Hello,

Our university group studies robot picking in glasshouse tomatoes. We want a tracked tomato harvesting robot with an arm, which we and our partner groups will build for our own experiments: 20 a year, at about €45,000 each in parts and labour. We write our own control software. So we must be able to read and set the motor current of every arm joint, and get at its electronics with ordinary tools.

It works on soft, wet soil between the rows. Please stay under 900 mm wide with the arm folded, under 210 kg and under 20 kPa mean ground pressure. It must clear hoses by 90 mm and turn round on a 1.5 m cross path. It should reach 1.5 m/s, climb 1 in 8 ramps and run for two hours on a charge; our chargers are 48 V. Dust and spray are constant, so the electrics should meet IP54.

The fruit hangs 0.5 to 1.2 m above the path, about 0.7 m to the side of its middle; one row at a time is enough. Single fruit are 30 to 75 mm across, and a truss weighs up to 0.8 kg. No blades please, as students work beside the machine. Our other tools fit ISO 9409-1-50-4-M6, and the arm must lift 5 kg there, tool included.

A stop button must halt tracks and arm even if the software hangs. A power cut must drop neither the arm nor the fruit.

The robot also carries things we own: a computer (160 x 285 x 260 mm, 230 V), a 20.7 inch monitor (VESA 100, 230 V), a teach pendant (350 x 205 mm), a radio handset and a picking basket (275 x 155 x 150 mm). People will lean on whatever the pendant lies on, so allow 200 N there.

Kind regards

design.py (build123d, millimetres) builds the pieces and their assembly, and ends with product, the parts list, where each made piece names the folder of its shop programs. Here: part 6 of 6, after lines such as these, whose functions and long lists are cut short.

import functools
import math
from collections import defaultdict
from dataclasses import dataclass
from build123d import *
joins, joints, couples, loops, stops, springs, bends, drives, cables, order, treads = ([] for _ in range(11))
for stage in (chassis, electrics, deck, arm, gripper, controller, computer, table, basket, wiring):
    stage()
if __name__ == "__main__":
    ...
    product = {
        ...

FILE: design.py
        # Battery rail, 48 V 30 Ah: plug > 80 A fuse, 90 mm on > isolator > two track contactors in series > track driver, 2 x 20 A (40 A peak) > two
        #   gear motors, each by a phase cable and a cable for its Hall sensors and brake. A resistor across the second contactor charges the driver
        #   before that one closes. Behind the isolator, 40 A fuse > inverter; 3 A fuse > converter and door fan.
        #   The charging socket has a 15 A fuse of its own beside the main one.
        # 24 V rail, converter, 2 A (yellow): tray terminals > twelve cores through the deck > safety relay, which watches the two break contacts of
        #   the rear stop and, over the pendant terminals, of the pendant's. Four of its contacts feed the coils of the two track contactors and
        #   the track driver's two stop inputs; the other two feed the arm contactor's coils. The contactors' mirror contacts lie in its
        #   feedback loop, so that it can't be reset with one welded. The control computer only reads it, and passes on the pendant's reset.
        # 230 V rail, inverter, 6 A breaker: arm supply, computer, monitor, each by three cores. Earth (green): inverter > tray > hull; supply > case.
        # Arm rail, arm supply, 48 V 20 A: 3 A fuse > control computer and fan; 20 A fuse > arm contactor > brake chopper and foot socket > red and
        #   black pair through the three large boards (24 A terminals); 5 A fuse on the elbow's board > the three wrist boards (6 A terminals) and the
        #   tool board. CAN runs on the blue and white pair. Each drive board feeds its motor (three yellow wires; 16 A large, 5 A wrist), brake
        #   solenoid (orange) and encoder reader (grey). These are phase currents: a motor that holds or starts draws little from the rail, and the
        #   controller plans its moves to 900 W in all and 220 W beyond the elbow. Tool board, 12 V 1 A > tool socket > grip motor and its encoder.
        # Either stop cuts tracks and arm at once, whatever the computer does. The tracks' brakes close, and the arm's pins fall in at speed, as they do
        #   if the power fails; the stars slip. The drive boards hold the arm under the top speed that its measured run-out allows.
        # 5 V rail, computer's USB: camera (two white cables), radio, aerial. Computer > control computer by Ethernet, > track driver by CAN;
        #   the handset works through the radio, one of its toggles is a stop, and the driver brakes when the radio or CAN falls silent.
        # Off the tray: the isolator's, charging socket's and fan's leads part at the door plug. All others stay connected, fine-stranded, in two
        #   service loops: left, that motor's two cables and the hull's earth; right, that motor's two and the five deck cables.
        "cables": cables,
        "order": order,
        "show": [{"move": {"left track": 240, "right track": 240}, "seconds": 1},
                 {"move": {"base": -14, "shoulder": 11, "elbow": -17, "wrist 1": 3, "wrist 2": -29}, "seconds": 1.1},
                 {"move": {"grip": 1300}, "seconds": 1}, {"move": {"wrist 3": 90}, "seconds": 0.6},
                 {"move": {"base": -117, "shoulder": -22, "elbow": 16, "wrist 1": -95, "wrist 2": -4, "wrist 3": 0}, "seconds": 1.8},
                 {"move": {"grip": 0}, "seconds": 1}],
        "spec": {"grams": 175000, "volts": 48},
    }
